I visited a supplier of arm tooling whose customers are machine builders. They fit what it sells to their own robot arms and humanoids. It wants a dexterous five-finger robotic hand, right-handed, for tools and parts that were made for people. It expects to take 150 a year.

**What it has to do**
- Each digit bends at three joints, with the knuckle commanded apart from the rest. From open to closed, a fingertip turns through at least 200°.
- The fingers fan out by at least 15° on either side of the middle one. The thumb swings through at least 110° across the palm.
- Any fingertip presses with 12 N, one finger lifts 1 kg, and four closed fingers carry 5 kg hanging in them.
- The bending joints reach 200°/s.
- It keeps its hold when the supply is cut.
- It reports the angle of every commanded joint and the normal and sideways force at each fingertip, and it notices an object 10 mm before touch.
- It lasts a million grips. Worn parts may be renewed at overhaul.

**Limits**
- The customers' arms have no room to spare, so all drives and electronics sit inside the hand.
- From wrist face to fingertips it is no longer than 330 mm. The palm without its digits is no more than 125 mm wide and 80 mm thick.
- Mass is 1 kg.
- Supply is 24 V DC, 178 W at most. Control is by CAN FD.
- It works indoors in dry air up to 35 °C.

**What it fits**
- The arm ends in a hollow spigot, 35 mm in diameter and 9 mm long. Six M3 threads lie round it, 60° apart and 5 mm from its shoulder.
- Supply and bus come through the spigot on one M12 plug.

The designer's answer:

**What the loads ask**

With a straight finger, the middle of the fingertip pad lies about 91 mm from the knuckle. So 12 N needs 12 × 0.091 = 1.09 N m there, and 1 kg needs 0.89 N m. The hanging 5 kg is 49 N, or 12 N a finger if shared evenly.

**1. Nineteen joints, twelve motors**

Fifteen bending joints, three fanning fingers and the thumb's swing make 19 joints. Two motors for each digit, one for the swing and one for the fan make twelve. The other joints follow through links.

**2. Motors in the palm**

A 10 mm coreless motor with its gearhead is 36 mm long. The middle link is 27 mm between joints, so a motor in each link does not fit. In the palm, two motors lie side by side in a bracket 23 mm wide. That sets the fingers' pitch at 24.5 mm and leads to a palm 112 mm wide.

**3. Force before speed**

The motor gives 2 mN m without pause.
- A 31:1 planetary head at 81 % makes that 0.050 N m.
- A 40:1 worm drive at 44 % makes it 0.88 N m.
- A capstan of 4.5 mm radius pulls 196 N. After 14 % loss, 169 N acts on 6.2 mm at the joint: 1.05 N m.

The drivers allow 0.32 A instead of 0.25 A for five seconds, which gives 1.34 N m. Unloaded speed is 94°/s. Gearing for 200°/s would leave 0.50 N m, or 5.5 N at the pad. I keep the force.

**4. A worm and capstan on each tendon**

An M4 × 0.7 screw on the same gearmotor, at about 25 % efficiency, would pull 110 N and bend the joint at 94°/s. The worm drive pulls 196 N at the same speed. Its lead angle is 3.8° (tangent 0.067), and friction is over 0.1 at rest and 0.08 running, so the grip holds without current.

Teeth of module 0.5 would bend the joint at 118°/s, but their lead's 0.084 leaves no margin over running friction, and a shaken load could drop. So worms and wheels have module 0.4. At the current limit two of the wheel's teeth take 71 N each, at most 0.8 mm above the root. On a root of 4 × 0.77 mm that is 143 MPa, and 192 MPa in the wheel that swings the thumb. Drawn phosphor bronze yields at 300 MPa or more. That covers a single pull; fatigue at the notched root over a million grips has to be worked out before release.

Each worm runs in its own two ball bearings, with a thrust bearing on the motor's nose. The motor's tang is loose in the worm's slot, so the gearhead's shaft carries only torque.

**5. Two tendons past one knuckle**

The tendon is 0.76 mm tungsten cable that breaks at 650 N, 3.3 times the capstan's rated pull. If the middle joint's tendon ran round the knuckle at 6.2 mm, it would bend the knuckle with a full 1.05 N m. On a finger, a roller behind the knuckle leads it through a notch in the pin instead, about 2 mm from the axis at most: 0.34 N m at the rated pull. The knuckle's own tendon then stays taut under a load on all but a fully curled tip.

Opening tendons would need more lanes. Beside the 4.2 mm tongue, the 8.6 mm slot leaves 2.2 mm on each side, which is one lane. Springs open the joints instead.

Joints run on 4 mm pins in flanged phosphor bronze bushes.

**6. The end joint follows**

A crossed coupler joins cranks of 5.5 mm at both ends of the middle link. Equal cranks make 75° at the middle joint give 75° at the end joint.

**7. The thumb's tendons go through its axis**

Led round the outside of the shaft's 14.4 mm collar, a tendon would wind up 16 mm over 126° of swing, twice its 8.1 mm working stroke. So both tendons run through an 8 mm bore in the shaft, with the sensor harness in a steel tube between them. A 50:1 gearmotor and a worm turn the shaft with 1.16 N m.

**8. One screw fans three fingers**

A motor for each finger would need two more motors in a full palm. One M4 screw moves a slider 3.2 mm. Two links turn the index and ring fingers by 17° on 11 mm arms, and a third turns the little finger by 34°. A spring takes up the play. The middle finger is locked straight.

**9. A backbone from wrist to knuckles**

The chassis is one 6061-T6 plate on the wrist collar. With 5 kg hanging 230 mm from the wrist face, the moment just ahead of its thick neck is 49 N × 169 mm = 8.3 N m. Five ribs, 3 × 8 mm, take that at 52 MPa without counting the floor, against a yield point of 240 MPa. Links, finger bases and forks are 7075-T6.

**10. Fingertips that feel**

Under each conductive rubber pad, a foam layer 0.5 mm thick lies on a board with seven electrodes. Their sum gives the normal force and their differences the sideways force. Switched off earth, the pad itself senses nearness. Magnets and Hall sensors read every driven joint.

**11. Heat and wires**

Twelve windings at 1.25 W make 15 W. A fan of 4.4 m³/h would carry that off with air 10 K warmer at free flow. Six driver boards run two motors each. Each digit's 0.9 mm harness crosses the joints on their axes, so bending does not pull it.

**Making 150 a year**
- Milled aluminium: links, bases, forks, thumb housing, yoke, chassis, spread frame. Most inside corners of the links have a 1.55 mm radius for a 3 mm cutter.
- Turned: pins, bushes, rollers, capstans, thumb shaft. Worms are also hardened and ground.
- Worm wheels: throated and hobbed in drawn phosphor bronze. The hob has to be plunged, or the teeth meet the worm at a point.
- Laser-cut stainless: levers and links of the fan drive, couplers.
- Printed resin, painted: palm, heel and digit covers, back panel, pad carriers. The back shell is moulded ABS.
- Pressed rubber: all pads.
- Milled plastic: PPS-GF40 motor brackets, acetal drum guards.
- Coiled music wire: springs, with initial tension and reduced hooks set at the coiler.
- Bought: gearmotors, bearings, magnets, fan, M12 inlet, screws, dowels.

**Assembly**
1. Press in the bushes and pin each digit together.
2. Fit worms, motors, capstans, tendons and guard into each bracket.
3. Join drive and digit by the fork, or by the thumb housing, thread the tendons and swage their stops. Add springs, sensors, covers and pads.
4. Screw the chassis to the collar. Fit the spread drive, slide in the four fingers from the front, and add the fan links.
5. Fit the palm cover, lower boards, thumb, upper boards and fan.
6. Close with heel cover, back shell and magnetic panel.

For service, the panel lifts off with a fingernail. A capstan axle is driven out to change a tendon.

**Check against the brief**
- Length, width, thickness: met, about 295, 112 and 72 mm where 330, 125 and 80 mm are allowed.
- Joints and drives: met. Each digit bends at three joints, with one motor for the knuckle and one for the rest, and all drives and electronics lie inside the hand.
- Mass 1 kg: missed. I estimate 1.14 kg, of which the drives are 395 g. Shedding 140 g has no cheap cure, so I ask the buyer whether the customers' arms can carry the excess.
- 12 N: met at the fingers for five seconds at the current limit, after which the worms hold it. About 11 N is continuous. With a finger's middle joint at its full 75°, the knuckle's own tendon can go slack: the balance of both tendons has to be worked out over the knuckle's whole bend, and then it is to be tested. Missed at the thumb when its base and its middle joint are both well bent, because its second tendon then pulls on the base joint too. The yoke needs a further roller that keeps this tendon within about 2 mm of the joint's axis at every bend; its place and the tendon's added wear have to be worked out, and the thumb's middle joint at 75° tested like a finger's.
- 1 kg on one finger: met. With the knuckle's spring and the finger's own weight, lifting it takes 0.94 N m, and 1.05 N m is continuous.
- 5 kg: met in the chassis. The fingers' sharing is to be tested.
- 200°/s: missed, 94°/s unloaded. Faster gearing at the same force takes motors of at least 2 × 200 / 94 = 4.3 mN m, which are larger and heavier. The buyer has to say whether speed or force comes first.
- Fingertip turn 200°: met at the fingers, 225°. The thumb has its full bend only in front of the palm.
- Fan 15° and swing 110°: met, 17° and 126°.
- Hold without supply: met at rest. Under vibration it is to be tested, since running friction is only 0.08. The lead's 0.067 keeps a sixth of that in hand.
- Joint angles: met, one sensor at each driven joint.
- Touch and 10 mm nearness: to be tested.
- A million grips: to be tested, once the fatigue of the worm wheels' fine teeth has been worked out, and with an eye on their wear. The springs are sized for it, with a fatigue safety of at least 1.2 in the coils and 1.3 in the hooks. The tendons bend on sheaves of only 11 to 16 cable diameters, and on rollers of about 8 where fingers fan, and are renewed at overhaul.
- 24 V, 178 W: met. Twelve motors at 0.32 A take 92 W, and fan and logic add a few watts. The motors are ordered with at least 0.17 mH, since the ripple of a lower one would trip the drivers.
- CAN FD and spigot: met. Each driver has a CAN transceiver, and the collar's socket is 35 mm wide and 9 mm deep, with six M3 screws 60° apart and 5 mm from its face.
- M12 plug: one four-pole inlet takes supply and bus. It is T-coded, and the buyer has to confirm that the arm's plug is too.
- Dry air up to 35 °C: the open joints suit dry rooms only. Motor temperature is to be tested.

**A thumb too weak when bent**

The model that follows has no cure for this yet, and it holds up the release. Speed, mass and the M12 plug's coding hold it up too, until the buyer has answered, and so does the fatigue of the worm wheels' teeth, until it is worked out.

design.py (build123d, millimetres) builds the pieces and their assembly, and ends with product, the parts list, where each made piece names the folder of its shop programs. Its other words: bodies: what moves as one, the first standing still; joins: how the copies of a body hold; joints: a tree, each at 0 in the pose drawn; stops: copies that meet at the end of a range; loops: pins that close a linkage; couples: gears, screws, belts and cables; springs: their two ends; cables: drawn only; order: each copy with the way it comes from, and how far; show: about six seconds of the product at work; stands: false if it is held, hung or bolted down; mounted: what a wall, door or bench holds; part_of: the larger machine; yearly: how many are made in a year; spec: the ratings, loads, sizes and flows of such a product; drives: what moves each axis; tools: tool points with their payload. Part 1 of 4:

FILE: design.py
"""Dexterous right hand: five tendon-driven digits, 19 joints, twelve motors in the palm.

Hand frame: X from the wrist face to the fingertips, Y toward the thumb, Z out of the back of the hand.
Link frame: X along the link from its own joint, Y along that joint, Z out of the back of the digit.
"""

import functools
import math
from bisect import bisect

from build123d import *


# ---- Axes and pose
HEIGHT = 63.5  # of the wrist axis over the floor
PITCH = 24.5  # from finger to finger
KNUCKLES = {"index": (183, 1.5 * PITCH), "middle": (192, 0.5 * PITCH), "ring": (183, -0.5 * PITCH), "little": (169, -1.5 * PITCH)}
KNUCKLE_Z = -7.5
BASE_L, PROXIMAL_L, MIDDLE_L, DISTAL_L = 15, 41, 27, 36
PIVOTS = {name: (x - BASE_L, y) for name, (x, y) in KNUCKLES.items()}  # the spread axes
THUMB_Y, THUMB_Z = 27, -30.5  # the thumb's rotation axis
THUMB_X, THUMB_OFFSET = 112, 7.5  # its base joint, along and off that axis
BEND, TIP_REST, SPREAD, OPPOSE = 75, -9, 17, 126  # travels, and the end joint at rest
OPPOSE_FROM = 5  # the thumb's plane below the palm's, fully open
POSE_SPREAD, POSE_OPPOSE, POSE_THUMB_BEND = 2, 19, 37

# ---- Wrist
COLLAR_D, COLLAR_L = 41.5, 12.3
RING_D, RING_L = 53.2, 3.7
RING_HOLLOW_D, RING_SEAT_L = 47.5, 1.5  # it is turned out under the covers
NECK_X = COLLAR_L + RING_L + 0.1  # where the covers begin
SOCKET_D, SOCKET_L = 35, 9  # for the arm's spigot
CLAMP_HOLES, CLAMP_HOLE_X, CLAMP_HOLE_D, CLAMP_SINK_D, CLAMP_SCREW_L = 6, 5, 3.4, 6.7, 8  # M3 countersunk screws, ISO 10642, into the arm's spigot
SPIGOT_D, SPIGOT_BORE, SPIGOT_END, COLLAR_WALL_END, SPIGOT_LOW_Z = 39, 24, 29.5, 15, -3
COLLAR_SCREWS = [(x, y) for x in (20.5, 26.7) for y in (-14.2, 14.2)]
INLET_THREAD, INLET_PITCH = 12, 1

# ---- Back shell and panel
BACK_H, BACK_RISE, SHELL_WALL, PANEL_T = 26.1, 0.015, 2.1, 1.0  # the back rises a little toward the knuckles
THUMB_SIDE = [(10, 25.4), (16, 26.2), (21, 29.8), (28, 38), (37, 46.5), (47, 52), (61, 55.4), (76, 56), (150, 56), (160, 55.6), (168, 54.3)]  # x, half width
LITTLE_SIDE = [(10, 25.8), (16, 26.2), (21, 27.6), (28, 32.2), (37, 40.3), (47, 49), (61, 55.2), (76, 56), (138, 56), (152, 55.3), (160, 53.2), (168, 49.7)]
SHOULDERS = [(10, 1, 2), (16, 1.2, 2), (22, 2.5, 2.1), (29, 8, 2.4), (37, 17, 2.9), (47, 28, 3.7), (60, 36.5, 4.3), (76, 38, 4.5), (95, 38, 4.5), (115, 38, 4.5), (135, 38, 4.5)]  # x, half width of the flat top, fullness of the shoulder
BROW = [(153, 55.9, 143, 37, 4.5), (168, 54.3, 150, 33.5, 4.1), (179, 49, 154.5, 28, 3.4), (187, 38.5, 157.5, 21, 2.9), (192.8, 23, 159, 12, 2.6), (194.8, 6, 159.5, 3, 2.5),
        (192.5, -13, 159, -8, 2.6), (187, -28, 157, -18, 2.9), (178.5, -41, 153.5, -26.5, 3.4), (167, -50.3, 148.5, -32.5, 4), (152, -55.3, 142, -36.5, 4.4)]  # x and y at the rim, x and y at the flat top, fullness
PANEL_EDGE = [(10, 14.3), (16, 14.4), (24, 15.8), (33, 20.5), (43, 29), (53, 37), (64, 40.3), (76, 40.6)]  # x, half width
PANEL_FRONT = [(138, 40.6), (150, 37.6), (159, 28), (163.8, 14.5), (165, 0)]
LIP_Z, LIP_R = 6.5, 5  # the brow's lower edge, over the knuckles
CHEEK_X = (167.5, 158)  # where the side walls end, on the thumb's and the little finger's side
SHELL_SCREWS = [(x, y) for x in (56, 130.5) for y in (-35, 35)]
SHELL_BOSS_D, SHELL_BOSS_FLOOR, BACK_DRAFT = 7.4, 2, 0.025
SHELL_COUNTERBORE_D, BOSS_TAPER = 5.3, 0.2  # for an M2.5 cap screw; by how much boss and bore widen upward, a side, for their draft
PANEL_MAGNET_D, PANEL_MAGNET_L, NAIL_GAP = 4, 2, 0.6  # magnets hold the panel on the heads of those screws, and a fingernail lifts it at the wrist
MOTOR_NICHE = (29.5, 36, 30, 38.1, 0.8)  # in the wall, for the tail of the thumb's outer motor: x, y, corner
SEAM = 0.1  # between covers

# ---- Palm and heel
COVER_WALL, PALM_Z, PALM_EDGE_R, HEEL_X = 1.5, -24, 7, 97.5
PALM_SETBACK = 7.5  # of the palm's stepped edge behind each knuckle
PALM_RELIEF = 0.5  # that edge is relieved from inside, this far clear of the pad of a finger that is fully spread and bent
SCOOP_Z = -20.7
SCOOP = [(90, 10), (116, 10, 12), (131, 19, 14), (143, 38, 30), (160, 70), (90, 70)]  # floor of the thumb's recess
SCOOP_MOUTH = [(88, 5), (118, 5, 14), (135, 15, 16), (149, 37, 30), (175, 72), (88, 72)]
PALM_PAD_EDGE = [(104, -49, 3), (152, -49, 6), (158.5, -43, 3), (158.5, -21.5, 2), (172.5, -21.5, 2), (172.5, 3, 2), (181.5, 3, 2), (181.5, 21.5, 2), (172.5, 21.5, 2), (172.5, 43, 4), (163, 48.5, 2), (158, 48.5, 2), (149.5, 34, 30), (136, 13, 16), (119, 3.5, 16), (104, 3.5, 2)]
RIB_PITCH, RIB_W, RIB_H, PAD_SKIN = 3.1, 2.2, 1.2, 0.8
PAD_RIM_W, PAD_RIM_H = 1.8, 0.6  # the plain border of the palm's pad
SCOOP_RIBS_X, SCOOP_RIBS_Y, SCOOP_RIB_PITCH, SCOOP_RIBS = 107, (22, 47), 2, 9  # fine ribs on the floor of the thumb's recess
PALM_RIB_T, PALM_RIBS_Y, PALM_PROPS, PALM_PROP_D = 1.2, (PITCH, 0, -PITCH), [(99.2, 0), (99.2, -PITCH)], 2.4  # ribs and props carry a grasp into brackets, forks and chassis
HEEL = [(16, 26.2, 2, 2, 0), (22, 26.2, 2.1, 2, 0.02), (30, 26, 2.6, 2.2, 0.15), (42, 25.6, 3.4, 2.6, 0.34), (60, 26, 4.2, 3.2, 0.47), (80, 27.2, 4.8, 4.2, 0.53),
        (91, 27.3, 5, 4.8, 0.55), (94, 26.6, 5, 5, 0.59), (98, 24, 5, 5.5, 0.76)]  # x, depth, fullness on the thumb's and on the other side, swell of the thumb's ball
BALL_Y, BALL_SPREAD, BALL_FULLNESS = 27.5, (17, 22), 2.6  # crest of the ball, how far it spreads inward and outward, how round it is
HEEL_PAD_X, HEEL_RIBS, HEEL_PAD_Z = 35, 19, -12
PALM_SCREWS = [(x, y) for x in (108, 138) for y in (-51, 51)]
HEEL_SCREWS = [(x, y) for x in (70, 91) for y in (-51, 51)]
POST_D = 4.4

# ---- Digit covers and pads
DIGIT_W, DIGIT_WALL = 17.5, 0.85
CHEEK_Y = DIGIT_W / 2 - DIGIT_WALL  # inner face of a cover's cheek
OVAL_Y, OVAL_ROOM_Y, OVAL_EDGE = 9.9, 8.95, 0.7  # pivot bosses, and the room in them for the Hall boards
PROXIMAL_BACK = [(-8, 10.5, 4.2), (12, 9.9, 4), (30, 8.9, 3.4), (48, 8.4, 3.2)]  # x, height, radius of the shoulders
THUMB_BACK = [(-8, 15, 4.2), (12, 12.4, 4), (30, 9.5, 3.4), (48, 8.3, 3.2)]
MIDDLE_BACK = [(-1, 8.5, 3.2), (30, 8.5, 3.2)]
DISTAL_BACK = [(-7, 7.9, 3.3), (38, 8.3, 1.7)]
KNUCKLE_OVAL = [(0, 0, 5.8), (9.5, -2.4, 4.5), (9.5, 1, 4.5)]  # x, z, radius
MIDDLE_OVAL = [(PROXIMAL_L, 0, 5.4), (PROXIMAL_L - 9, -1.5, 5.4)]
TIP_BOSS_R, TIP_CHEEK_R, TIP_CORNER_R, NAIL_X = 4, 5.2, 6.5, 20
NOTCH_X, NOTCH_W = 9, 8.6  # in the proximal cover, for the base's hood
SEAM_ARC_R = 12.7  # the bowed seam at the end joint
TIP_PAD_X, TIP_PAD_Z, TIP_SLOPE = 13, -6, 13
TIP_PAD_L, TIP_PAD_W, TIP_PAD_T, TIP_RIM_W, TIP_RIM_T = 20.2, 14, 3, 0.5, 0.5
CARRIER_Z = (-0.8, 0.5)  # the sensor's plate, about its seat
TIP_FOAM_T, TIP_EARTH_L = 0.5, 2  # the sensor's dielectric, and the ledge by which its pad is earthed
TIP_EARTHS, PIP_D, PIP_H = [(3.65, -2), (3.65, 2)], 1.5, 0.25  # two pips on that ledge are squeezed against the board's gilt pads
TIP_COMPOUND = "electrically conductive NBR, carbon-loaded, 60 Shore A, 10 ohm cm at most"
PAD_Z, PAD_W, PAD_SEAT_Z, PAD_SCREW_Y = -10.3, 17.2, -7.8, 6.1  # the rubber is bonded to a carrier, and the screws bear on that
PAD_FLANK_R, PAD_GROOVE_W, PAD_GROOVE_DEPTH = 3, 0.6, 0.25  # the grooves run on round the flanks
PROXIMAL_PAD_X, MIDDLE_PAD_X, TIP_HEEL_X, PAD_NOTCH_X = (8.5, 31), (6.6, 18.5), (4.6, TIP_PAD_X + 0.4), 28.5
PROXIMAL_SCREWS_X, MIDDLE_SCREW_X, DISTAL_SCREW_X = (14.5, 24), 12, 8.8
COVER_BOSS_L, COVER_BOSS_Y, PROXIMAL_BOSS_X, SHELF_H, KEEPER_GAP = 4.2, 4.35, (10, 20), 5.5, 0.4
INSERT_D, INSERT_L = 2.3, 3  # M1.6

# ---- Links
LINK_Y, BOARD_SEAT_Y, EAR_Y, FORK_Y, TONGUE_Y, HORN_Y = 7.5, 7, 6.2, 4.3, 2.1, 0.8  # half widths
FLOOR_Z, FLOOR_TOP_Z, CHANNEL_Z, WALL_Z = -7, -4, -4.5, 3
WEB_X, WEB_Z, TUNNEL_Y = 21.2, (-2.2, 0.3), 0.9  # the middle joint's tendon runs in a tunnel under this web of the proximal link
DISTAL_FLOOR_Z, DISTAL_FLOOR_TOP_Z = -6.4, -3.4
EAR_R, HUB_R, HORN_R, EYE_R, HOOK_HOLE_D = 4.6, 3.1, 1.5, 1.9, 1.2
PIN_D, PIN_BORE, PIN_L, AXLE_D, DOWEL_D, PRESS, RUN = 4, 2, 13.4, 3, 2, 0.02, 0.03
HUB_PRESS, SIDE_PLAY = 0.04, 0.05  # a turned hub is tighter than a ground pin
BUSH_D, BUSH_GRIP, BUSH_FLANGE_D, BUSH_FLANGE_T = 5.5, 0.03, 7, 0.5  # greased bronze: 29 MPa at the knuckle when both tendons pull at the current limit
KNUCKLE_BUSH_L, JOINT_BUSH_L = EAR_Y - FORK_Y, EAR_Y - TONGUE_Y - SIDE_PLAY  # under the flange; they reach the pulleys, or the tongue
LEAD_IN = 0.3
INSIDE_R = 1.55  # of milled corners
STOP_LUG_L, STOP_LUG_Z, STOP_NOSE_X, STOP_NOSE_R = 2.7, 8.4, 6.2, 1.2  # a straight digit lies on these
CRANK_R, CRANK_ANGLE = 5.5, 35  # the coupler's pivots, about the middle and the end joint
COUPLER_T, COUPLER_WAIST, COUPLER_Y = 2, 2.6, 3.2
# The tendon is tungsten, 19 x 37 wires of 0.022, and breaks at 650 N: 3.3 times the capstan's rated pull, 2.6 times that at the current limit.
# No length of it is bent both ways in a stroke, and on the smallest sheave its wires bend by 0.26 %. No larger one fits the digit, and tendons are renewed at overhaul.
TENDON_D, TENDON_R = 0.76, 6.2  # cable, and its radius about a joint
PULLEY_R, GROOVE_W, GROOVE_FLARE = 6.65, 0.8, 15  # the flared flanks take a tendon that runs up to 6 degrees off its lane
SHEAVE_W, SHEAVE_HUB_T = 1.85, 0.6  # of pulleys and rollers; the knuckle's spring passes between the lanes, over their hubs
LANE_Y = FORK_Y - SIDE_PLAY - SHEAVE_W / 2  # the tendons' lanes beside the tongue
GROOVE_R = TENDON_R - 0.4
MIDDLE_GROOVE_Y, MIDDLE_GROOVE_W, MIDDLE_CRIMP_Y = -0.7, 2, -0.4  # the middle link's groove is wide enough for the tendon to come in on its slant
GROOVE_CUTTER_D, GROOVE_FROM, GROOVE_SLIT_TO, GROOVE_TO, GROOVE_RUN_OUT = 10, 190, 300, 340, 0.2  # in degrees about the joint: a slitting cutter begins it, an end mill ends it
LINK_GUIDE, GUIDE_R, ROLLER_R = (11.7, 0.4), 4.25, 4.6  # the link roller's axle; the tendon's radius on a roller, and the roller's rim
# A roller behind each knuckle leads the middle joint's tendon through a notch in the pin, 2 mm or less from a finger's axis. So it hardly bends the knuckle, whose own tendon stays taut under a load on the curled tip.
FINGER_ROLLER, THUMB_ROLLER, ROLLER_BOSS_R = (6.3, 231), (-6.2, -2.7), 2.9  # radius and angle from a knuckle; x and z from the thumb's base joint
PIN_NOTCH, NOTCH_R, FINGER_NOTCH, THUMB_NOTCH = 0.6, 1.5, 263, 321  # the notch's floor from the pin's axis, its radius, and the way it faces
MIDDLE_ANCHOR, KNUCKLE_ANCHOR, KNUCKLE_CRANK = (25.5, 4.4), (33, 4.6), (7.4, 54)
KNUCKLE_HUB_R, THROAT = 3.2, (5, 31)  # the knuckle's spring lies down in this hollow as the digit bends
# The middle joint's spring gives 10 N mm when straight and 32 when bent, the knuckle's 32 and 61: each holds twice the weight beyond its straight joint.
# All springs are close-wound music wire with an initial tension, in N. Over millions of full strokes their coils have a safety of 1.2 or more (Goodman).
# Lengths are those between horn and dowel; the hooks reach on round these. The end coils are wound down to the hook's inside diameter, which leaves the hooks a safety of 1.3 or more.
SPRING_WIRE = "music wire, ASTM A228"
KNUCKLE_SPRING = {"crank": KNUCKLE_CRANK, "anchor": KNUCKLE_ANCHOR, "seats": (HORN_R, DOWEL_D / 2), "outer": 4.6, "wire": 0.6, "coils": 33, "free": 22.5, "tension": 2.9, "hook": 2.1}
MIDDLE_SPRING = {"crank": (CRANK_R, CRANK_ANGLE), "anchor": MIDDLE_ANCHOR, "seats": (DOWEL_D / 2, HORN_R), "outer": 4, "wire": 0.45, "coils": 23, "free": 12.6, "tension": 1.2, "hook": 2.1}
CRIMP_D, CRIMP_L, TENDON_HOLE_D, KNUCKLE_CRIMP_Z, MIDDLE_CRIMP_AT, SPINE_Z = 2, 2, 1, -5.7, 1.2, 1.1
MAGNET_D, MAGNET_L = 3, 1.5  # 65 mT at the sensor, with no steel round it
BASE_Y, BASE_Z, BASE_TOP_Z, HOOD_Y, HOOD_R = 6.5, -9, 7, 3.9, 8.8
BASE_WINDOW, BASE_WEB_X = (-7.6, -1.8), -10.5  # the tendons run straight through it, from the capstans to pulley and roller
ROLLER_ROOM = [(-13, BASE_WINDOW[1]), (-9, BASE_WINDOW[1]), (-9, -10), (0, -10), (0, 0.1), (-7.5, 0.1)]  # x, z
SPREAD_ROLLER_D, GUIDE_POST_Y, LOBE_R, LOBE_TOP_Z = 5.6, 6.4, 2.2, 2.6  # as a finger spreads, one tendon rolls on its shaft's roller, the other on a roller beside that
CROSS_PIN_L, CROSS_PIN_Z = 12, 4

# ---- Tendon drives, in the frame of a worm's middle
MOTOR_D, MOTOR_L, MOTOR_SHAFT_D, MOTOR_SHAFT_L = 10, 24, 3, 5.2
MOTOR_TORQUE, MOTOR_RPM, MOTOR_AMPS, LIMIT_AMPS = 0.002, 27000, 0.25, 0.32  # N m without pause, at which its 20 ohms give 1.25 W of heat; speed unloaded; the drivers' limit on the mean current
GEARHEADS = {"Gearmotor": (31, 0.81, 12), "Rotation motor": (50, 0.73, 15)}  # ratio, efficiency, length
NOSE_D, NOSE_PITCH, NOSE_L = 9, 0.75, 2.25
# A worm runs in two ball bearings of its own, and its thrust bearing lies on the gearhead's nose. The gearhead's shaft ends in a tang that is loose in the worm's slot, and so bears nothing but torque.
TANG_T, TANG_L, SLOT_W, SLOT_L = 1.1, 1.8, 1.2, 2
THRUST_D, THRUST_L = 8, 3.5  # F3-8M
SHIM_D, SHIM_T = 6, 0.2  # DIN 988; where there are two thrust bearings, its thickness is picked so that the motor, screwed home, leaves no end play
WORM_BEARING_D, BEARING_W, BEARING_RECESS = 6, 2, 0.3  # MR63; it lies recessed behind a thrust washer
BEARING_FLOAT = 0.2  # free in the seat ahead of a worm's MR63, so that the motor, screwed home, never clamps it
HUB_BORE, HUB_BEARING_D, HUB_PROUD = 4, 8, 0.1  # MR84
BEARING_GRIP, BEARING_SLIP = 0.008, 0.02  # inner rings are tight on their journals, with the mean of an m5 fit; outer rings slide in their seats, and so carry no thrust
BEARING_PLAY = "radial play MC5, 0.013 to 0.020"  # wider than usual, since that fit takes up part of it
WORM_SEAT_D, JOURNAL_D, HUB_JOURNAL_D = WORM_BEARING_D + BEARING_SLIP, AXLE_D + BEARING_GRIP, HUB_BORE + BEARING_GRIP
MOTOR_Y, MOTOR_Z = 5.8, 1
MODULE, WHEEL_TEETH, WHEEL_D, WHEEL_W, WHEEL_BORE = 0.4, 40, 17.1, 4, 10  # so fine that the lead's tangent, 0.067, stays under the running friction
THROAT_W, ROOT_RISE = 3, 0.2  # the flanks embrace the worm over this width, and a gap's floor rises so far; beyond it they run straight out, which lets the grease in
BACKLASH = {"Worm wheel": 0.06, "Thumb wheel": 0.03}  # no spring closes the thumb's mesh, and its backlash is 0.4 at the pad
# The wheels are throated and meet their worms along lines, two teeth at a time: 415 MPa at the rating and 470 at the current limit, in the thumb's wheel 500 and 565.
WORM_PITCH_D, WORM_L, WORM_HUB_D, WORM_CENTRES = 6, 9, 4.6, 11.05
LEAD_ANGLE = math.degrees(math.asin(MODULE / WORM_PITCH_D))
WORM_LEAD = math.pi * MODULE / math.cos(math.radians(LEAD_ANGLE))
WORM_ROOM_D, NOSE_CORE_D, NOSE_THREAD_L = HUB_BEARING_D + BEARING_SLIP, NOSE_D - NOSE_PITCH, NOSE_L + 1.2
MOTOR_FACE_X, ROTATION_FACE_X, WORM_BEARING_X, ROTATION_THRUST_X = -12.95, -16.25, 6.1, 5.1
BRACKET_BACK_X, BRACKET_FRONT_X, BRACKET_Y, BRACKET_Z, BRACKET_TOP_Z, MOTOR_BOSS_Z = -11.7, 9.2, 11.5, -14.8, 5.6, -5.6
WHEEL_ROOM_X, WHEEL_ROOM_Y, WHEEL_ROOM_TOP_Z, GATE_TOP_Z = (-9.5, 5.8), 8, -2.3, -3.9
TIES, TOP_TIE, TIE_DEPTH = [(-9.75, -7.5), (9.75, -7.5)], (0, 3.6), 6.5  # y and z of a bracket's screws; only the thumb's tendons pull on the top one
CAPSTAN_R, CAPSTAN_FLANGE_D, CAPSTAN_SHOULDER_D = 4.5, 9.9, 11.5
CAPSTAN_STEPS = (0.1, 0.6, 3.3, MOTOR_Y - WHEEL_W / 2, 7.9)  # flange, drum, shoulder, hub, end
ANCHOR_CHORD, ANCHOR_Z, ANCHOR_SEAT_Y, BALL_D = 2.7, 1.5, -0.6, 1.6  # the tendon goes through the drum and ends in a ball; one hole for each way of winding
# A guard closes both drums to 0.27 over the tendon, so that a slack coil can neither swell nor cross; a rib of the bracket keeps its hexagon from turning.
GUARD_HEX, GUARD_BORE, GUARD_L, GUARD_WEB, GUARD_WINDOW, GUARD_RIB_W = 12.2, 10.3, 6.3, 3.8, (0.8, 8, -8, -2.3), 5
DEAD_WRAP = 480  # degrees that never unwind, and leave 28 % of the pull for that hole
WORM_EFFICIENCY, TENDON_EFFICIENCY, BUSH_EFFICIENCY = 0.44, 0.86, 0.9  # hardened, polished worm in gear grease: friction 0.08 running, over 0.1 at rest

# ---- Knuckle forks and spread drive
CHASSIS_Z, CHASSIS_FLOOR_Z, CHASSIS_TOP_Z = 7, 10, 15.5
FORK_BACK_X, FORK_WALL, FORK_NOSE_R, FORK_LUG_T, FORK_WINDOW, FORK_WINDOW_Z = -10, 3, 4.5, 3.3, (9, 5.4), -13.7
FORK_SCREWS = [(-5.5, -8), (-5.5, 8)]
FORK_KEY_W, FORK_KEY_X = 8, -6  # this key slides home in a slot of the chassis; the middle of its round end
FORK_JAWS = (KNUCKLE_Z + BASE_Z - BUSH_FLANGE_T - SIDE_PLAY, KNUCKLE_Z + BASE_TOP_Z + BUSH_FLANGE_T + SIDE_PLAY)
FORK_Z = FORK_JAWS[0] - FORK_LUG_T
SHAFT_HEAD_D, SHAFT_SQUARE, SHAFT_COLLAR_D, LEVER_HUB_R = 5.5, 4, 6, 5  # the square drives the lever, and clocks it to the spring pin's hole
LEVER_SQUARE = SHAFT_SQUARE - 0.06  # tighter than a broach scatters
LEVER_Z, LEVER_T, LEVER_W, LEVER_HOLES = 13, 2.5, 5, (8.25, 16.5)
LEVER_SIDE_ARM, LOCK_ARM = 11, 10.5  # the slider's links stand within 19 degrees of square on the side arms
LEVER_TOP_Z = LEVER_Z + LEVER_T
STRAP_T, STRAP_W, SHOULDER_D, SHOULDER_L = 1.5, 5, 3, 1.7  # the spread links and their shoulder screws
SPRING_POST, SPRING_POST_D, POST_NECK_Z = (140, -5), 4, 3.4
SPREAD_SPRING = {"outer": 6, "wire": 0.55, "coils": 18, "free": 11.5, "tension": 1.2, "hook": 3.5}  # 3.4 to 6.4 N; takes the play out of the little finger's links and the screw
SPREAD_Y, SPREAD_Z = PIVOTS["middle"][1], 17.5  # the screw's axis
SCREW_D, SCREW_PITCH, SCREW_HUB_D, SCREW_HUB_END = 4, 0.7, 5.5, 9.5
FRAME_X, FRAME_WALL, FRAME_L, FRAME_Y, FRAME_BED_T, FRAME_TOP_Z = 130, 3.2, 32, 10.5, 2, 23
FRAME_BACK_T, FRAME_FOOT_Y, FRAME_PRONG_L, FRAME_STOP_Z, FRAME_WAY_D = 3, 13.2, 6.5, 13.2, 5.4
ROD_Y, ROD_D = 7, 3
SLIDER_L, SLIDER_Y, SLIDER_WING_Y, SLIDER_HOME_X, SLIDER_TOP_Z = 7, 9.8, PITCH - LEVER_SIDE_ARM, 148, 21

# ---- Thumb rotation, in the frame of its axis
HOUSING_X = (79.7, 84.7, 90.7, 94.2)  # faces of the rear and the front wall
HOUSING_R, HOUSING_Y, COLUMN_X, THUMB_WHEEL_X, WORM_BLOCK_X = 9.5, 11.9, 88, 88, 82
WORM_BLOCK_Z, REAR_WALL_Z, THUMB_WHEEL_ROOM_Y = (4.5, MOTOR_Z + BRACKET_Z - THUMB_Z), 10.5, 8.3  # the tendons pull the thumb's bracket down onto this block
FRONT_BUSH, REAR_BUSH = (12, 14, 3.5, 15.4, 0.8), (10, 12, 3.8)  # bore, seat, length, flange; the flange takes the tendons' pull with 10 MPa
THUMB_BORE, THUMB_SEAT_D, THUMB_HUB_D, THUMB_COLLAR, THUMB_NECK_D = 8, 11, 13.4, (14.4, 1), 12.6  # the taut tendons clear the bore by 0.35 at least
SLEEVE, SLEEVE_END_X, FOOT_Z = (1.5, 2, 40), 107, -1.9  # this tube stands in the yoke's foot, and carries the sensors' harness along the axis, between the tendons
GUIDE_PULLEY_X, GUIDE_EAR_R, GUIDE_EAR_Y, SPACER = 72.3, 3.5, (3.45, 6), (4.1, 5.5, 2.5)  # the spacer keeps each idler in line with its capstan
COLUMN_WAIST_Y, COLUMN_TOP_Y = -11.7, (-14.2, 6)  # its top lies between two cable bushings
COLUMN_SCREWS, COLUMN_DOWELS = ([((COLUMN_X + HOUSING_X[3]) / 2, THUMB_Y + y) for y in places] for places in ((-8.4, 3.8), (-12.3, -3.8)))
YOKE_X, YOKE_T, YOKE_D, YOKE_BLOCK_X, YOKE_BLOCK_Z, YOKE_HEX = 96.5, 4.5, 22, 104.8, 5.9, 10
SET_SCREW_D, SET_SCREW_L, SET_SCREW_X, SET_SCREW_ANGLE = 2, 5, 99.3, 45  # in the yoke's rim, on a flat of the hexagon
RING_MAGNET, THUMB_SENSOR_Z, THUMB_SENSOR_RECESS = (13, 18, 1.2), 11.4, 0.5

# ---- Boards and fan
DRIVER_L, DRIVER_W, BOARD_T = 58, 24, 1
DRIVER_HOLES = [(-25.8, -8.8), (25.8, 8.8)]
DRIVER_SLOT = (4, 9)  # leads pass through the board's middle
DRIVER_PLUGS = {"bus": (-8.8, 5.9), "sensors": (-9, -5.2), "a": (8.1, 5.2), "b": (8.1, -5.2)}  # all are entered level, from the slot's side, and stand 3 high with their plugs
UPPER_DRIVERS = {"index": (97.5, 36.8, 0), "ring": (97.5, -12.6, 0), "little": (97.5, -36.8, 0), "thumb": (49.5, 0, 90)}  # x, y, turn
STACK, STANDOFF_L, STACK_STANDOFF_L = (60, -2), 5, 10
POWER_BOARD, POWER_L, POWER_W, POWER_T, POWER_HOLES = (66.2, -31), 34, 30, 1.6, [(-14, 12), (14, -12)]
POWER_PLUGS = [(x, y) for y in (6, 0) for x in (-10.5, 0, 10.5)]
POWER_INLET, POWER_FAN = (-9.5, -9.4), (11, 11.6)
HALL_X, HALL_W, THIN_BOARD_T = (-3, 9), 5.4, 0.8
ROTATION_BOARD_X, ROTATION_BOARD_W = (-2.8, 11), 7
TIP_BOARD_X, TIP_BOARD_W = (2.6, 17.6), 10
# The fan draws air in under the brow and over the upper drivers, and blows it down through the chassis; it runs forward along the motors and leaves between the fingers and round the thumb.
FAN_AT, FAN_S, FAN_T, FAN_P, FAN_BORE, FAN_HUB, FAN_BLADES = (75.2, 12.1), 25, 10, 20, 22.6, 14, 7
CHASSIS_Y, CHASSIS_SKIN_Z, CHASSIS_RIB_Z, LOW_RIB_Z, CHASSIS_RIB_W, BOSS_D = 53.2, 8.2, 15, 12.7, 3, 5
CHASSIS_NECK = [(17.5, 18), (30, 22), (42, 35), (54, 48.5), (68, CHASSIS_Y)]  # x, half width
CHASSIS_NECK_END, COLLAR_SCREW_Z = 61, 12
CHASSIS_RIBS = [(46, 158), (26.5, 129), (-3.5, 129), (-24.7, 133), (-46, 144)]  # y, front end
LOW_RIBS, LOW_RIBS_X = [(32, 157, 26.5), (-8, 157, -3.5), (-24.7, 157, -24.7)], (118, 129)  # these pass under the levers: y, front end, the high rib that each grows from
CHASSIS_POCKETS = [(19.5, 31, -8.5, 8.5), (33.5, 41, -7, 3.5), (37.5, 58.5, 9.5, 22), (35, 54.5, -21, -9.5), (44.5, 51.5, 24.5, 33.5), (42.5, 51.5, -31.5, -23.5), (63, 87, 32, 43), (105, 117.5, 29.5, 43), (102, 128, -0.5, 23.5), (63, 78, -17.5, -6.5),
                   (105, 156, -22, -11), (63, 90, -41.5, -27.5), (105, 119, -43, -27.5), (136, 156, 34.5, 43.5), (136.5, 153, 2.5, 22), (119, 125.5, 34.5, 42), (135.5, 142, -43, -28)]  # x from and to, y from and to
CHASSIS_POCKETS += [(start, end, *y) for start, end in ((74.5, 87), (95, 104), (112, 134)) for y in ((48.5, 58), (-58, -48.5))]  # in the ledges, between the covers' screws
LEAD_WAYS = [(x, y) for x, y, turn in UPPER_DRIVERS.values()] + [(94.5, 7.5)]  # holes in the chassis, each with a bushing
BUSHING_BORE, BUSHING_D, BUSHING_FLANGE_D, BUSHING_BARB = 7.8, 9.5, 11, 0.35
CLIP = (2.4, 2.4, 1.6)  # for the sensors' harness: length, width, height
SOCKET_H, INLET_H, PLUG_L, PLUG_Z = 6.3, 17, 4.6, 1.5  # the power board's upright sockets with their plugs in; from a level socket's middle to its plug's back, and the height of its wires
FLEX_T, LEAD_T, BUS_T, INLET_T = 0.3, 0.8, 1, 1.8  # thickness of the flat cables
# A digit's harness is a round bundle of seven fine-stranded wires. It crosses each joint on its axis, beyond the pin's end, so it keeps its length and bends 45 degrees at most over 10 mm.
HARNESS_D, HARNESS_Y = 0.9, -7.3

# ---- Standard parts
TAP_DEPTH = {1.6: 4.8, 2: 6, 2.5: 6, 3: 6.5}
TAP_DRILL = {1.6: 1.25, 2: 1.6, 2.5: 2.05, 3: 2.5}
CLEARANCE = {1.6: 1.8, 2: 2.4, 2.5: 2.9, 3: 3.4}
WORM_BEARING, HUB_BEARING = (AXLE_D, WORM_BEARING_D, BEARING_W), (HUB_BORE, HUB_BEARING_D, BEARING_W)
CAP_SCREWS = [(1.6, 5), (1.6, 14), (2, 4), (2, 5), (2, 8), (2, 12), (2.5, 8), (2.5, 12), (3, 10)]
DOWELS = {"Link dowel": (DOWEL_D, 14), "Roller axle": (AXLE_D, 14), "Roller pin": (AXLE_D, 6), "Guide post": (DOWEL_D, 10), "Column dowel": (DOWEL_D, 6), "Idler dowel": (PIN_D, 12), "Capstan axle": (AXLE_D, 22), "Guide rod": (ROD_D, FRAME_L)}

# ---- Sketch helpers


def polar(r, degrees):
    return r * math.cos(math.radians(degrees)), r * math.sin(math.radians(degrees))


def upward(edges):
    face = Face(Wire(edges))
    return face if face.normal_at().Z > 0 else -face


def contour(*corners):
    """A face through corners (u, v) or (u, v, radius)."""
    edges, stops = [], []
    for k, corner in enumerate(corners):
        here = Vector(corner[:2])
        if len(corner) == 2:
            stops.append((here, here))
            continue
        a, b = ((Vector(other[:2]) - here).normalized() for other in (corners[k - 1], corners[(k + 1) % len(corners)]))
        half, r = math.radians(a.get_angle(b)) / 2, corner[2]
        start, end = here + a * r / math.tan(half), here + b * r / math.tan(half)
        edges.append(Edge.make_three_point_arc(start, here + (a + b).normalized() * (r / math.sin(half) - r), end))
        stops.append((start, end))
    return upward(edges + [Edge.make_line(p[1], q[0]) for p, q in zip(stops, stops[1:] + stops[:1]) if (p[1] - q[0]).length > 1e-6])


def tangent(a, b):
    """Where a belt leaves round a and meets round b. A round is (u, v, radius), the radius negative where the belt turns clockwise."""
    way = math.degrees(math.atan2(b[1] - a[1], b[0] - a[0]) - math.asin((b[2] - a[2]) / math.dist(a[:2], b[:2])))
    return [Vector(c[:2]) + Vector(polar(c[2], way - 90)) for c in (a, b)]


def belt(*rounds):
    """The face inside a belt that runs anticlockwise over rounds."""
    runs = [tangent(a, b) for a, b in zip(rounds, rounds[1:] + rounds[:1])]
    arcs = [Edge.make_tangent_arc(runs[k - 1][1], runs[k - 1][1] - runs[k - 1][0], runs[k][0]) for k, c in enumerate(rounds) if c[2]]
    return upward(arcs + [Edge.make_line(*run) for run in runs])


def box(u0, u1, v0, v1, r=0):
    return contour(*[(u, v, r) if r else (u, v) for u, v in ((u0, v0), (u1, v0), (u1, v1), (u0, v1))])


def both_sides(y0, y1):
    """Side planes from which an extrusion of y1 - y0 fills y0 to y1 on either side."""
    return Plane.XZ.offset(y0), Plane.XZ.offset(-y1)


def smooth(rows, x):
    """The values at x of a curve that passes through rows (x, values...) and never overshoots them."""
    k = min(max(bisect([row[0] for row in rows], x) - 1, 0), len(rows) - 2)
    h = rows[k + 1][0] - rows[k][0]
    t, values = (x - rows[k][0]) / h, []
    for i in range(1, len(rows[0])):
        rates = [(b[i] - a[i]) / (b[0] - a[0]) for a, b in zip(rows, rows[1:])]
        slopes = [rates[0], *(2 * p * q / (p + q) if p * q > 0 else 0 for p, q in zip(rates, rates[1:])), rates[-1]]
        values.append((1 + 2 * t) * (1 - t) ** 2 * rows[k][i] + t * (1 - t) ** 2 * h * slopes[k] + t * t * (3 - 2 * t) * rows[k + 1][i] + t * t * (t - 1) * h * slopes[k + 1])
    return values


def spline(points):
    return Edge.make_spline([Vector(p) for p in points], parameters=list(range(len(points))))


def bore(d, length, mouths=(True, True)):
    """A hole along Z from 0 to length, with a lead-in at each open mouth."""
    r = d / 2
    start = [(r + LEAD_IN, 0), (r, LEAD_IN)] if mouths[0] else [(r, 0)]
    end = [(r, length - LEAD_IN), (r + LEAD_IN, length)] if mouths[1] else [(r, length)]
    return Solid.revolve(Plane.XZ * contour((0, 0), *start, *end, (0, length)), 360, Axis.Z)


def along_y(x, y, z):
    return Location(Plane((x, y, z), x_dir=(1, 0, 0), z_dir=(0, 1, 0)))


def along_x(x, y, z):
    return Location(Plane((x, y, z), x_dir=(0, 1, 0), z_dir=(1, 0, 0)))


def tapped(size, depth=None):
    """A blind thread from the plane of the current locations, with the tap drill's hole running on beneath it."""
    depth, core = depth or TAP_DEPTH[size], TAP_DRILL[size]
    return Solid.revolve(turned((0, 0), (size / 2, 0), (size / 2, -depth), (core / 2, -depth), (core / 2, -depth - 1), (0, -depth - 1 - 0.3 * core)), 360, Axis.Z)


def reamed(d, depth):
    """A blind hole for a dowel, likewise."""
    core = round(d - 0.2, 1)
    return Solid.revolve(turned((0, 0), (d / 2, 0), (d / 2, -depth), (core / 2, -depth), (core / 2, -depth - 0.6), (0, -depth - 0.6 - 0.3 * core)), 360, Axis.Z)


def turned(*corners):
    """The half section (radius, z) of a round piece, ready to revolve about Z."""
    return Plane.XZ * contour(*corners)


# ---- Back shell, palm and heel


def half_widths(x):
    return smooth(THUMB_SIDE, x)[0], smooth(LITTLE_SIDE, x)[0]


@functools.cache
def back_body(inset=0.0):
    """The back of the hand as one solid, lofted through level outlines from the seam up to the flat top."""
    rim = [(x, half_widths(x)[0], x, top, n) for x, top, n in SHOULDERS] + BROW
    rim += [(x, -half_widths(x)[1], x, -top, n) for x, top, n in SHOULDERS[::-1]]
    steps = [math.dist(a[:2], b[:2]) for a, b in zip(rim, rim[1:])]
    marks = [sum(steps[:k]) for k in range(len(rim))]
    sections = []
    for level in (-0.04, 0.12, 0.28, 0.44, 0.59, 0.72, 0.83, 0.91, 0.96, 0.988, 1):
        points = []
        for k, (x, y, xt, yt, n) in enumerate(rim):
            way = (Vector(rim[min(k + 1, len(rim) - 1)][:2]) - Vector(rim[max(k - 1, 0)][:2])).normalized()
            inward = Vector(way.Y, -way.X) if x > SHOULDERS[-1][0] else Vector(0, 1 / -abs(way.X) * math.copysign(1, y))
            edge, top = Vector(x, y) + inward * inset, Vector(xt, yt)
            spot = top + (edge - top) * math.sqrt(1 - max(level, 0) ** n) * (1 - BACK_DRAFT * level)
            points.append(spot + Vector(0, 0, level * (BACK_H + BACK_RISE * spot.X - inset)))
        sections.append(Wire([Edge.make_spline(points, parameters=marks), Edge.make_line(points[-1], points[0])]))
    return Solid.make_loft(sections)


def panel_outline(grow=0.0):
    neck = [(x, y + grow) for x, y in PANEL_EDGE]
    front = [(x + grow * (1 - y / PANEL_EDGE[-1][1]), y + grow * y / PANEL_EDGE[-1][1]) for x, y in PANEL_FRONT]
    half = [Edge.make_spline([Vector(p) for p in neck], [Vector(1, 0), Vector(1, 0)]), Edge.make_line(neck[-1], front[0]), Edge.make_spline([Vector(p) for p in front], [Vector(1, 0), Vector(0, -1)])]
    return upward([*half, *(edge.mirror(Plane.XZ) for edge in half), Edge.make_line(neck[0], (neck[0][0], -neck[0][1]))])


def shell_room():
    """What lies under the shell: its hollow, the level of its seam, and the opening for the fingers."""
    with BuildPart() as room:
        add(Pos(-0.01, 0, -0.01) * back_body(SHELL_WALL))
        extrude(box(*MOTOR_NICHE), amount=MOTOR_Z + MOTOR_D / 2 - 1, taper=2)
        extrude(Plane.XY.offset(SEAM / 2) * box(0, 210, -70, 70), amount=-15)
        for x, way in zip(CHEEK_X, (-1, 1)):
            extrude(Plane.XZ * contour((x - 0.3, -2), (210, -2), (210, LIP_Z), (x, LIP_Z, LIP_R)), amount=70 * way)
    return room.part


def shell_outside():
    """The back of the hand from its neck on, less the panel's recess and the window in it."""
    with BuildPart() as seat:
        extrude(Plane.XY.offset(BACK_H / 2) * panel_outline(0.25), amount=BACK_H)
        add(back_body(PANEL_T + SEAM / 2), mode=Mode.SUBTRACT)
    with BuildPart() as outside:
        add(back_body())
        extrude(Plane.XY.offset(-5) * box(0, NECK_X, -40, 40), amount=40, mode=Mode.SUBTRACT)
        add(seat.part, mode=Mode.SUBTRACT)
        extrude(Plane.XY.offset(BACK_H - 5) * box(66, 148, -28, 28, 10), amount=10, mode=Mode.SUBTRACT)  # window under the panel
    return outside.part


def shell_bosses():
    r, tops = SHELL_BOSS_D / 2, [BACK_H + BACK_RISE * x - SHELL_WALL + 0.5 for x, y in SHELL_SCREWS]
    return [Solid.make_cone(r, r + BOSS_TAPER, top - CHASSIS_TOP_Z, Plane((x, y, CHASSIS_TOP_Z))) for (x, y), top in zip(SHELL_SCREWS, tops)]


def shell_screw_holes():
    seat, r, head = CHASSIS_TOP_Z + SHELL_BOSS_FLOOR, CLEARANCE[2.5] / 2, SHELL_COUNTERBORE_D / 2
    return [Pos(x, y) * Solid.revolve(turned((0, CHASSIS_TOP_Z), (r, CHASSIS_TOP_Z), (r, seat), (head, seat), (head + BOSS_TAPER, BACK_H + 4), (0, BACK_H + 4)), 360, Axis.Z) for x, y in SHELL_SCREWS]


def make_back_shell():
    with BuildPart() as shell:
        add(shell_outside())
        add(shell_room(), mode=Mode.SUBTRACT)
        add(shell_bosses())
        add(shell_screw_holes(), mode=Mode.SUBTRACT)
    return shell.part


PANEL_MAGNET_Z = CHASSIS_TOP_Z + SHELL_BOSS_FLOOR + 2.5  # on the head of an M2.5 screw


def make_back_panel():
    with BuildPart() as hollow:
        add(back_body(PANEL_T))
        with Locations(*[(x, y, PANEL_MAGNET_Z + PANEL_MAGNET_L) for x, y in SHELL_SCREWS]):  # posts for the magnets
            Cylinder(PANEL_MAGNET_D / 2, BACK_H, align=(Align.CENTER, Align.CENTER, Align.MIN), mode=Mode.SUBTRACT)
    with BuildPart() as panel:
        extrude(Plane.XY.offset(BACK_H / 2) * panel_outline(), amount=BACK_H)
        add(back_body(), mode=Mode.INTERSECT)
        add(hollow.part, mode=Mode.SUBTRACT)
        extrude(Plane.XY * box(0, NECK_X + NAIL_GAP, -40, 40), amount=40, mode=Mode.SUBTRACT)
    return panel.part


def palm_body(inset):
    """The front of the palm: a trough with rounded edges, less the thumb's recess."""
    with BuildPart() as body:
        sections = []
        for x in range(95, 190, 10):
            thumb, little = (w - inset for w in half_widths(min(x, CHEEK_X[0])))
            r = PALM_EDGE_R - inset
            sections.append(Plane.YZ.offset(x) * contour((-little, 1 + inset), (-little, PALM_Z + inset, r), (thumb, PALM_Z + inset, r), (thumb, 1 + inset)))
        loft(sections)
        shift = Pos(0.8 * inset, -0.8 * inset, inset)
        loft([shift * Plane.XY.offset(SCOOP_Z).location * contour(*SCOOP), shift * Plane.XY.offset(PALM_Z - 2).location * contour(*SCOOP_MOUTH)], ruled=True, mode=Mode.SUBTRACT)
    return body.part


def posts(places, top):
    """Screw posts that stand on a cover's side walls and reach up to the chassis."""
    with BuildPart() as part:
        for x, y in places:
            wall = math.copysign(half_widths(x)[y < 0] - COVER_WALL / 2, y)
            inner = y - math.copysign(POST_D / 2, y)
            extrude(Plane.YZ.offset(x) * contour((wall, top), (inner, top), (inner, top - 3), (wall, top - 11)), amount=POST_D / 2 + 0.2, both=True)
            with Locations((x, y, top - 1)):
                Cylinder(POST_D / 2 - 0.05, CHASSIS_Z - top + 1, align=(Align.CENTER, Align.CENTER, Align.MIN))
        with Locations(*[(x, y, CHASSIS_Z) for x, y in places]):
            Hole(0.85, 7.5)
    return part.part


def palm_ribs():
    """Ribs on the palm's floor, which come up against the motor brackets and the forks, and two props that reach the chassis."""
    top = MOTOR_Z + BRACKET_Z - SIDE_PLAY
    with BuildPart() as ribs:
        with BuildSketch(Plane.XY.offset(PALM_Z)):
            for x, y in PIVOTS.values():
                wall = x + FORK_BACK_X - BRACKET_FRONT_X + BRACKET_BACK_X + 0.5
                add(box(wall, wall + PALM_RIB_T, y - PITCH / 2 - PALM_RIB_T / 2, y + PITCH / 2 + PALM_RIB_T / 2))
            for y, (x, _) in zip(PALM_RIBS_Y, (PIVOTS["index"], PIVOTS["ring"], PIVOTS["little"])):
                add(box(YOKE_BLOCK_X + 2 if y > 0 else HEEL_X + 1, x + FORK_BACK_X, y - PALM_RIB_T / 2, y + PALM_RIB_T / 2))
        extrude(amount=top - PALM_Z)
        with BuildSketch(Plane.XY.offset(PALM_Z)):
            with Locations(*[(x + u, y + v) for x, y in PIVOTS.values() for u, v in FORK_SCREWS]):
                Circle(PALM_PROP_D / 2 + 0.5)
        extrude(amount=FORK_Z - SIDE_PLAY - PALM_Z)
        with BuildSketch(Plane.XY.offset(PALM_Z)):
            with Locations(*PALM_PROPS):
                Circle(PALM_PROP_D / 2)
        extrude(amount=CHASSIS_Z - PALM_Z)
    with BuildPart() as inside:
        add(ribs.part)
        add(palm_body(COVER_WALL / 2), mode=Mode.INTERSECT)
        with BuildSketch(Plane.XY):
            with Locations(*PALM_PROPS):
                Circle(PALM_PROP_D / 2)
        extrude(amount=CHASSIS_Z)
    return inside.part

def make_palm_cover():
    fronts = [x - PALM_SETBACK for x, y in KNUCKLES.values()]
    pad_room = box(-PAD_W / 2 - PALM_RELIEF, PAD_W / 2 + PALM_RELIEF, PAD_Z - PALM_RELIEF, 0, PAD_FLANK_R + PALM_RELIEF)
    with BuildPart() as cover:
        add(palm_body(0))
        add(palm_body(COVER_WALL), mode=Mode.SUBTRACT)
        edge = contour((HEEL_X + SEAM, -60), (CHEEK_X[1], -60), (CHEEK_X[1], -46, 2), (fronts[3], -43, 2), (fronts[3], -PITCH, 2), (fronts[2], -PITCH, 3), (fronts[2], 0, 2), (fronts[1], 0, 3),
                       (fronts[1], PITCH, 3), (fronts[0], PITCH, 2), (fronts[0], 44, 4), (CHEEK_X[0], 49, 2), (CHEEK_X[0], 60), (HEEL_X + SEAM, 60))
        extrude(Plane.XY.offset(-SEAM / 2) * edge, amount=-30, mode=Mode.INTERSECT)
        extrude(Plane.XY.offset(PALM_Z - 1) * box(90, YOKE_BLOCK_X + 1, THUMB_Y - 12.5, THUMB_Y + 12.5, 3), amount=10, mode=Mode.SUBTRACT)  # round the thumb's yoke
        for name, spread in (("index", SPREAD), ("ring", -SPREAD), ("little", little_angle(SPREAD))):
            link = Pos(*PIVOTS[name]) * Rot(0, 0, spread) * Pos(BASE_L, 0, KNUCKLE_Z) * Rot(0, BEND, 0)
            extrude(link * (Plane.YZ * pad_room), amount=PROXIMAL_PAD_X[1], mode=Mode.SUBTRACT)
        add(posts(PALM_SCREWS, -0.4))
        add(palm_ribs())
        with BuildSketch(Plane.XY.offset(SCOOP_Z)):
            with Locations(*[(SCOOP_RIBS_X + k * SCOOP_RIB_PITCH, sum(SCOOP_RIBS_Y) / 2) for k in range(SCOOP_RIBS)]):
                SlotOverall(SCOOP_RIBS_Y[1] - SCOOP_RIBS_Y[0], SCOOP_RIB_PITCH / 2, rotation=90)
        extrude(amount=0.3, mode=Mode.SUBTRACT)
    return cover.part


def make_palm_pad():
    first, root, edge = PALM_PAD_EDGE[0][0] + PAD_RIM_W, PALM_Z - PAD_SKIN, contour(*PALM_PAD_EDGE)
    field = Face(edge.outer_wire().offset_2d(-PAD_RIM_W))
    with BuildPart() as ribs:
        corners = [(first - 2, PALM_Z), (first - 2, root)]
        for k in range(25):
            x = first + k * RIB_PITCH + 0.5
            corners += [(x, root), (x + 0.25, root - RIB_H, 0.7), (x + RIB_W - 0.25, root - RIB_H, 0.7), (x + RIB_W, root)]
        extrude(Plane.XZ * contour(*corners, (corners[-1][0], PALM_Z)), amount=55, both=True)
        extrude(field, amount=30, both=True, mode=Mode.INTERSECT)
    with BuildPart() as pad:
        extrude(Plane.XY.offset(PALM_Z) * edge, amount=-PAD_SKIN - PAD_RIM_H)
        extrude(field, amount=30, both=True, mode=Mode.SUBTRACT)
        add(ribs.part)
    return pad.part


def heel_point(x, angle):
    """The heel's skin at x; the angle runs from 0 at the seam on the thumb's side to 180 at the other seam."""
    depth, near, far, swell = smooth(HEEL, x)
    thumb, little = half_widths(x)
    c, s = polar(1, angle)
    fullness = near if c > 0 else far
    r = (abs(c) ** fullness + abs(s) ** fullness) ** (-1 / fullness)
    y = (thumb - little) / 2 + (thumb + little) / 2 * r * c
    return Vector(x, y, -depth * r * s * (1 + swell * math.exp(-((abs(y - BALL_Y) / BALL_SPREAD[y > BALL_Y]) ** BALL_FULLNESS))))


def heel_curve(x, out, start=0.0, end=180.0, count=25):
    """Points across the heel at x, standing out of its skin by out."""
    points = []
    for k in range(count):
        angle = start + (end - start) * k / (count - 1)
        across, along = heel_point(x, angle + 0.1) - heel_point(x, angle - 0.1), heel_point(x + 0.1, angle) - heel_point(x - 0.1, angle)
        normal = Vector(0, -across.Z, across.Y).normalized()
        points.append(heel_point(x, angle) + normal * out * math.hypot(1, along.dot(normal) / 0.2))
    return points


def heel_body(inset, start, end):
    sections = []
    for k in range(25):
        points = heel_curve(start + (end - start) * k / 24, -inset)
        rise = Vector(0, 0, 1 + inset)
        corners = [points[-1], points[-1] + rise, points[0] + rise, points[0]]
        sections.append(Wire([spline(points), *(Edge.make_line(a, b) for a, b in zip(corners, corners[1:]))]))
    return Solid.make_loft(sections)


def make_heel_cover():
    with BuildPart() as room:
        add(heel_body(COVER_WALL, NECK_X - 0.5, HEEL_X + 0.5))
        extrude(Plane.YZ.offset(HEEL_X - COVER_WALL) * contour((-60, -60), (60, -60), (60, SCOOP_Z), (SCOOP[0][1], SCOOP_Z), (SCOOP_MOUTH[0][1] - 3, PALM_Z - 3), (-60, PALM_Z - 3)), amount=5, mode=Mode.SUBTRACT)  # the ball's front wall
    with BuildPart() as cover:
        add(heel_body(0, NECK_X, HEEL_X))
        add(room.part, mode=Mode.SUBTRACT)
        extrude(Plane.XY.offset(-SEAM / 2) * box(0, 110, -60, 60), amount=5, mode=Mode.SUBTRACT)
        with BuildSketch(Plane.YZ.offset(HEEL_X - COVER_WALL - 0.2)):  # arch for the thumb's yoke
            with Locations((THUMB_Y, THUMB_Z + 10)):
                SlotCenterToCenter(20, YOKE_D + 0.8, rotation=90)
        extrude(amount=3, mode=Mode.SUBTRACT)
        add(posts(HEEL_SCREWS, -0.4))
    return cover.part


def heel_pad_rows():
    """The heel pad as pairs of curves, on the cover and outside, four to a rib. The ribs run out into a plain rim."""
    rows, length = [], HEEL_RIBS * RIB_PITCH
    stations = [(k * RIB_PITCH + u, h) for k in range(HEEL_RIBS) for u, h in ((0.3, 0), (0.9, 1), (RIB_PITCH - 0.9, 1), (RIB_PITCH - 0.3, 0))]
    for u, crest in stations:
        corner = max(1 - u / 12, 1 - (length - u) / 5, 0)
        angle = math.degrees(math.asin(HEEL_PAD_Z / -HEEL[-2][1])) - 4 + 12 * (1 - math.sqrt(1 - corner**2))
        inner, rim, ribs = (heel_curve(HEEL_PAD_X + u, out, angle, 172 - angle, 27) for out in (0.06, PAD_SKIN, PAD_SKIN + crest * (RIB_H - 0.3)))
        rows.append([inner, [rim[0], *ribs[1:-1], rim[-1]]])
    return rows


def make_heel_pad():
    with BuildPart() as pad:
        loft([Face(Wire([spline(inner), Edge.make_line(inner[-1], outer[-1]), spline(outer[::-1]), Edge.make_line(outer[0], inner[0])])) for inner, outer in heel_pad_rows()], ruled=True, clean=False)
    return pad.part


# ---- Digit covers and pads


def hood(back, inset=0.0):
    """A digit's outer body, or the room in it: upright cheeks and round shoulders under a line of the back."""
    w = DIGIT_W / 2 - inset
    return Solid.make_loft([(Plane.YZ.offset(x) * contour((-w, -9 - inset), (w, -9 - inset), (w, z - inset, r - inset), (-w, z - inset, r - inset))).outer_wire() for x, z, r in back])


def pivot_bosses(*shapes):
    with BuildPart() as part:
        for shape in shapes:
            extrude(Plane.XZ.offset(CHEEK_Y) * shape, amount=OVAL_Y - CHEEK_Y)
        fillet(part.edges().group_by(Axis.Y)[0], OVAL_EDGE)
        mirror(about=Plane.XZ)
    return part.part


COVER_INSERTS = {"proximal": (PROXIMAL_SCREWS_X[0], WALL_Z), "middle": (MIDDLE_SCREW_X, FLOOR_TOP_Z), "tip": (DISTAL_SCREW_X, DISTAL_FLOOR_TOP_Z)}  # x, z


def screw_bosses(back, link, span=None):
    """The two bosses inside a cover that come down onto its link. A threaded insert is bonded into each. The short ones are shelves, over which the harness passes."""
    x, z = COVER_INSERTS[link]
    with BuildPart() as part:
        with BuildSketch(*both_sides(COVER_BOSS_Y, DIGIT_W / 2)):
            add(box(*(span or (x - COVER_BOSS_L / 2, x + COVER_BOSS_L / 2)), z, 16 if span else z + SHELF_H))
        extrude(amount=DIGIT_W / 2 - COVER_BOSS_Y)
        add(hood(back, DIGIT_WALL / 2), mode=Mode.INTERSECT)
        with Locations(*[Location((x, y, z), (180, 0, 0)) for y in (-PAD_SCREW_Y, PAD_SCREW_Y)]):
            CounterBoreHole(CLEARANCE[1.6] / 2, (INSERT_D + 0.05) / 2, INSERT_L, TAP_DEPTH[1.6])
    return part.part


def tendon_keeper(back):
    """A rib that closes the link roller's groove, so that a slack tendon stays in it."""
    x, z = LINK_GUIDE
    with BuildPart() as part:
        extrude(Plane.XZ.offset(-COVER_BOSS_Y) * box(PROXIMAL_BOSS_X[0], x + 2, z + ROLLER_R + KEEPER_GAP, 16), amount=COVER_BOSS_Y - FORK_Y + SHEAVE_W - 0.2)
        add(hood(back, DIGIT_WALL / 2), mode=Mode.INTERSECT)
    return part.part


def proximal_cover(back, rear):
    with BuildPart() as cover:
        with BuildSketch(Plane.XZ):
            add(contour(*rear, (0, -4), (8, -6.6), (PROXIMAL_L - 9, -6.6), (PROXIMAL_L, -4), (PROXIMAL_L + 0.3, 4), (PROXIMAL_L + 0.3, 16)))
        extrude(amount=DIGIT_W, both=True)
        add(hood(back), mode=Mode.INTERSECT)
        add(hood(back, DIGIT_WALL), mode=Mode.SUBTRACT)
        add(pivot_bosses(belt(*KNUCKLE_OVAL), belt(*MIDDLE_OVAL)))
        extrude(Plane.XY * box(-8, NOTCH_X, -NOTCH_W / 2, NOTCH_W / 2, 1.2), amount=16, mode=Mode.SUBTRACT)
        with BuildSketch(*both_sides(CHEEK_Y, OVAL_ROOM_Y)):  # room for the Hall boards on one side and for the harness on the other
            for joint, way in ((0, 1), (PROXIMAL_L, -1)):
                add(contour(*[(joint + way * x, z) for x, z in ((-2.4, -9), (HALL_X[1] + 1.2, -9), (HALL_X[1] + 1.2, HALL_W / 2), (-2.4, HALL_W / 2 + 1))]))
        extrude(amount=OVAL_ROOM_Y - CHEEK_Y, mode=Mode.SUBTRACT)
        add(screw_bosses(back, "proximal", PROXIMAL_BOSS_X))
        add(tendon_keeper(back))
    return cover.part


def make_proximal_cover():
    return proximal_cover(PROXIMAL_BACK, [(6, 16), (-3.4, 4)])


def make_thumb_cover():
    return proximal_cover(THUMB_BACK, [(8.5, 16), (8.5, 9, 1), (-2, 5)])


def make_middle_cover():
    rear, front = MIDDLE_OVAL[0][2] + 0.4, TIP_CHEEK_R + 0.4
    with BuildPart() as cover:
        with BuildSketch(Plane.XZ):
            add(contour((0.7, 10), (0.7, 0), (rear, 0), (rear, -3), (rear + 2, -4.5), (MIDDLE_L - front - 2, -4.5), (MIDDLE_L - front, -3), (MIDDLE_L - front, 0), (MIDDLE_L + 2, 0), (MIDDLE_L + 2, 10)))
            Circle(rear, mode=Mode.SUBTRACT)
            with Locations((MIDDLE_L, 0)):
                Circle(front, mode=Mode.SUBTRACT)
        extrude(amount=DIGIT_W, both=True)
        add(hood(MIDDLE_BACK), mode=Mode.INTERSECT)
        add(hood(MIDDLE_BACK, DIGIT_WALL), mode=Mode.SUBTRACT)
        with BuildSketch():
            with Locations((MIDDLE_L + 0.6 - SEAM_ARC_R - 10, 0)):
                SlotCenterToCenter(20, 2 * SEAM_ARC_R)
        extrude(amount=12, both=True, mode=Mode.INTERSECT)
        add(screw_bosses(MIDDLE_BACK, "middle"))
    return cover.part


TIP_PLANE = Plane((TIP_PAD_X, 0, TIP_PAD_Z)).rotated((0, -TIP_SLOPE, 0))  # the sensor's seat


def tip_outline(start, end, half, r):
    return contour((start, -half), (end, -half, r), (end, half, r), (start, half))


def make_tip_cover():
    end = DISTAL_L - 1
    with BuildPart() as room:
        add(hood(DISTAL_BACK, DIGIT_WALL))
        extrude(tip_outline(-8, end - DIGIT_WALL, CHEEK_Y + 0.05, TIP_CORNER_R - DIGIT_WALL), amount=12, both=True, mode=Mode.INTERSECT)
    with BuildPart() as cover:
        with BuildSketch(Plane.XZ):
            add(contour((-0.8, 10), (-0.8, 0), (0, -TIP_CHEEK_R + 0.02), (5, TIP_PAD_Z, 6), (TIP_PAD_X, TIP_PAD_Z), (end + 1, TIP_PAD_Z + (end + 1 - TIP_PAD_X) * math.tan(math.radians(TIP_SLOPE))), (end + 1, 10)))
            Circle(TIP_CHEEK_R)
        extrude(amount=DIGIT_W, both=True)
        add(hood(DISTAL_BACK), mode=Mode.INTERSECT)
        extrude(tip_outline(-8, end, DIGIT_W / 2 + 0.05, TIP_CORNER_R), amount=12, both=True, mode=Mode.INTERSECT)
        nail = Plane((0, 0, smooth(DISTAL_BACK, 0)[0] - 0.75)).rotated((0, -0.9, 0))
        extrude(nail * contour((NAIL_X, -6.2, 3), (DISTAL_L, -7.3, 6.2), (DISTAL_L, 7.3, 6.2), (NAIL_X, 6.2, 3)), amount=0.75)
        add(room.part, mode=Mode.SUBTRACT)
        with BuildSketch(Plane.XY.offset(TIP_CHEEK_R + 0.1)):
            with Locations((2.6 - SEAM_ARC_R, 0)):
                Circle(SEAM_ARC_R)
        extrude(amount=6, mode=Mode.SUBTRACT)
        add(pivot_bosses(Face(Wire.make_circle(TIP_BOSS_R))))
        add(screw_bosses(DISTAL_BACK, "tip"))
    return cover.part
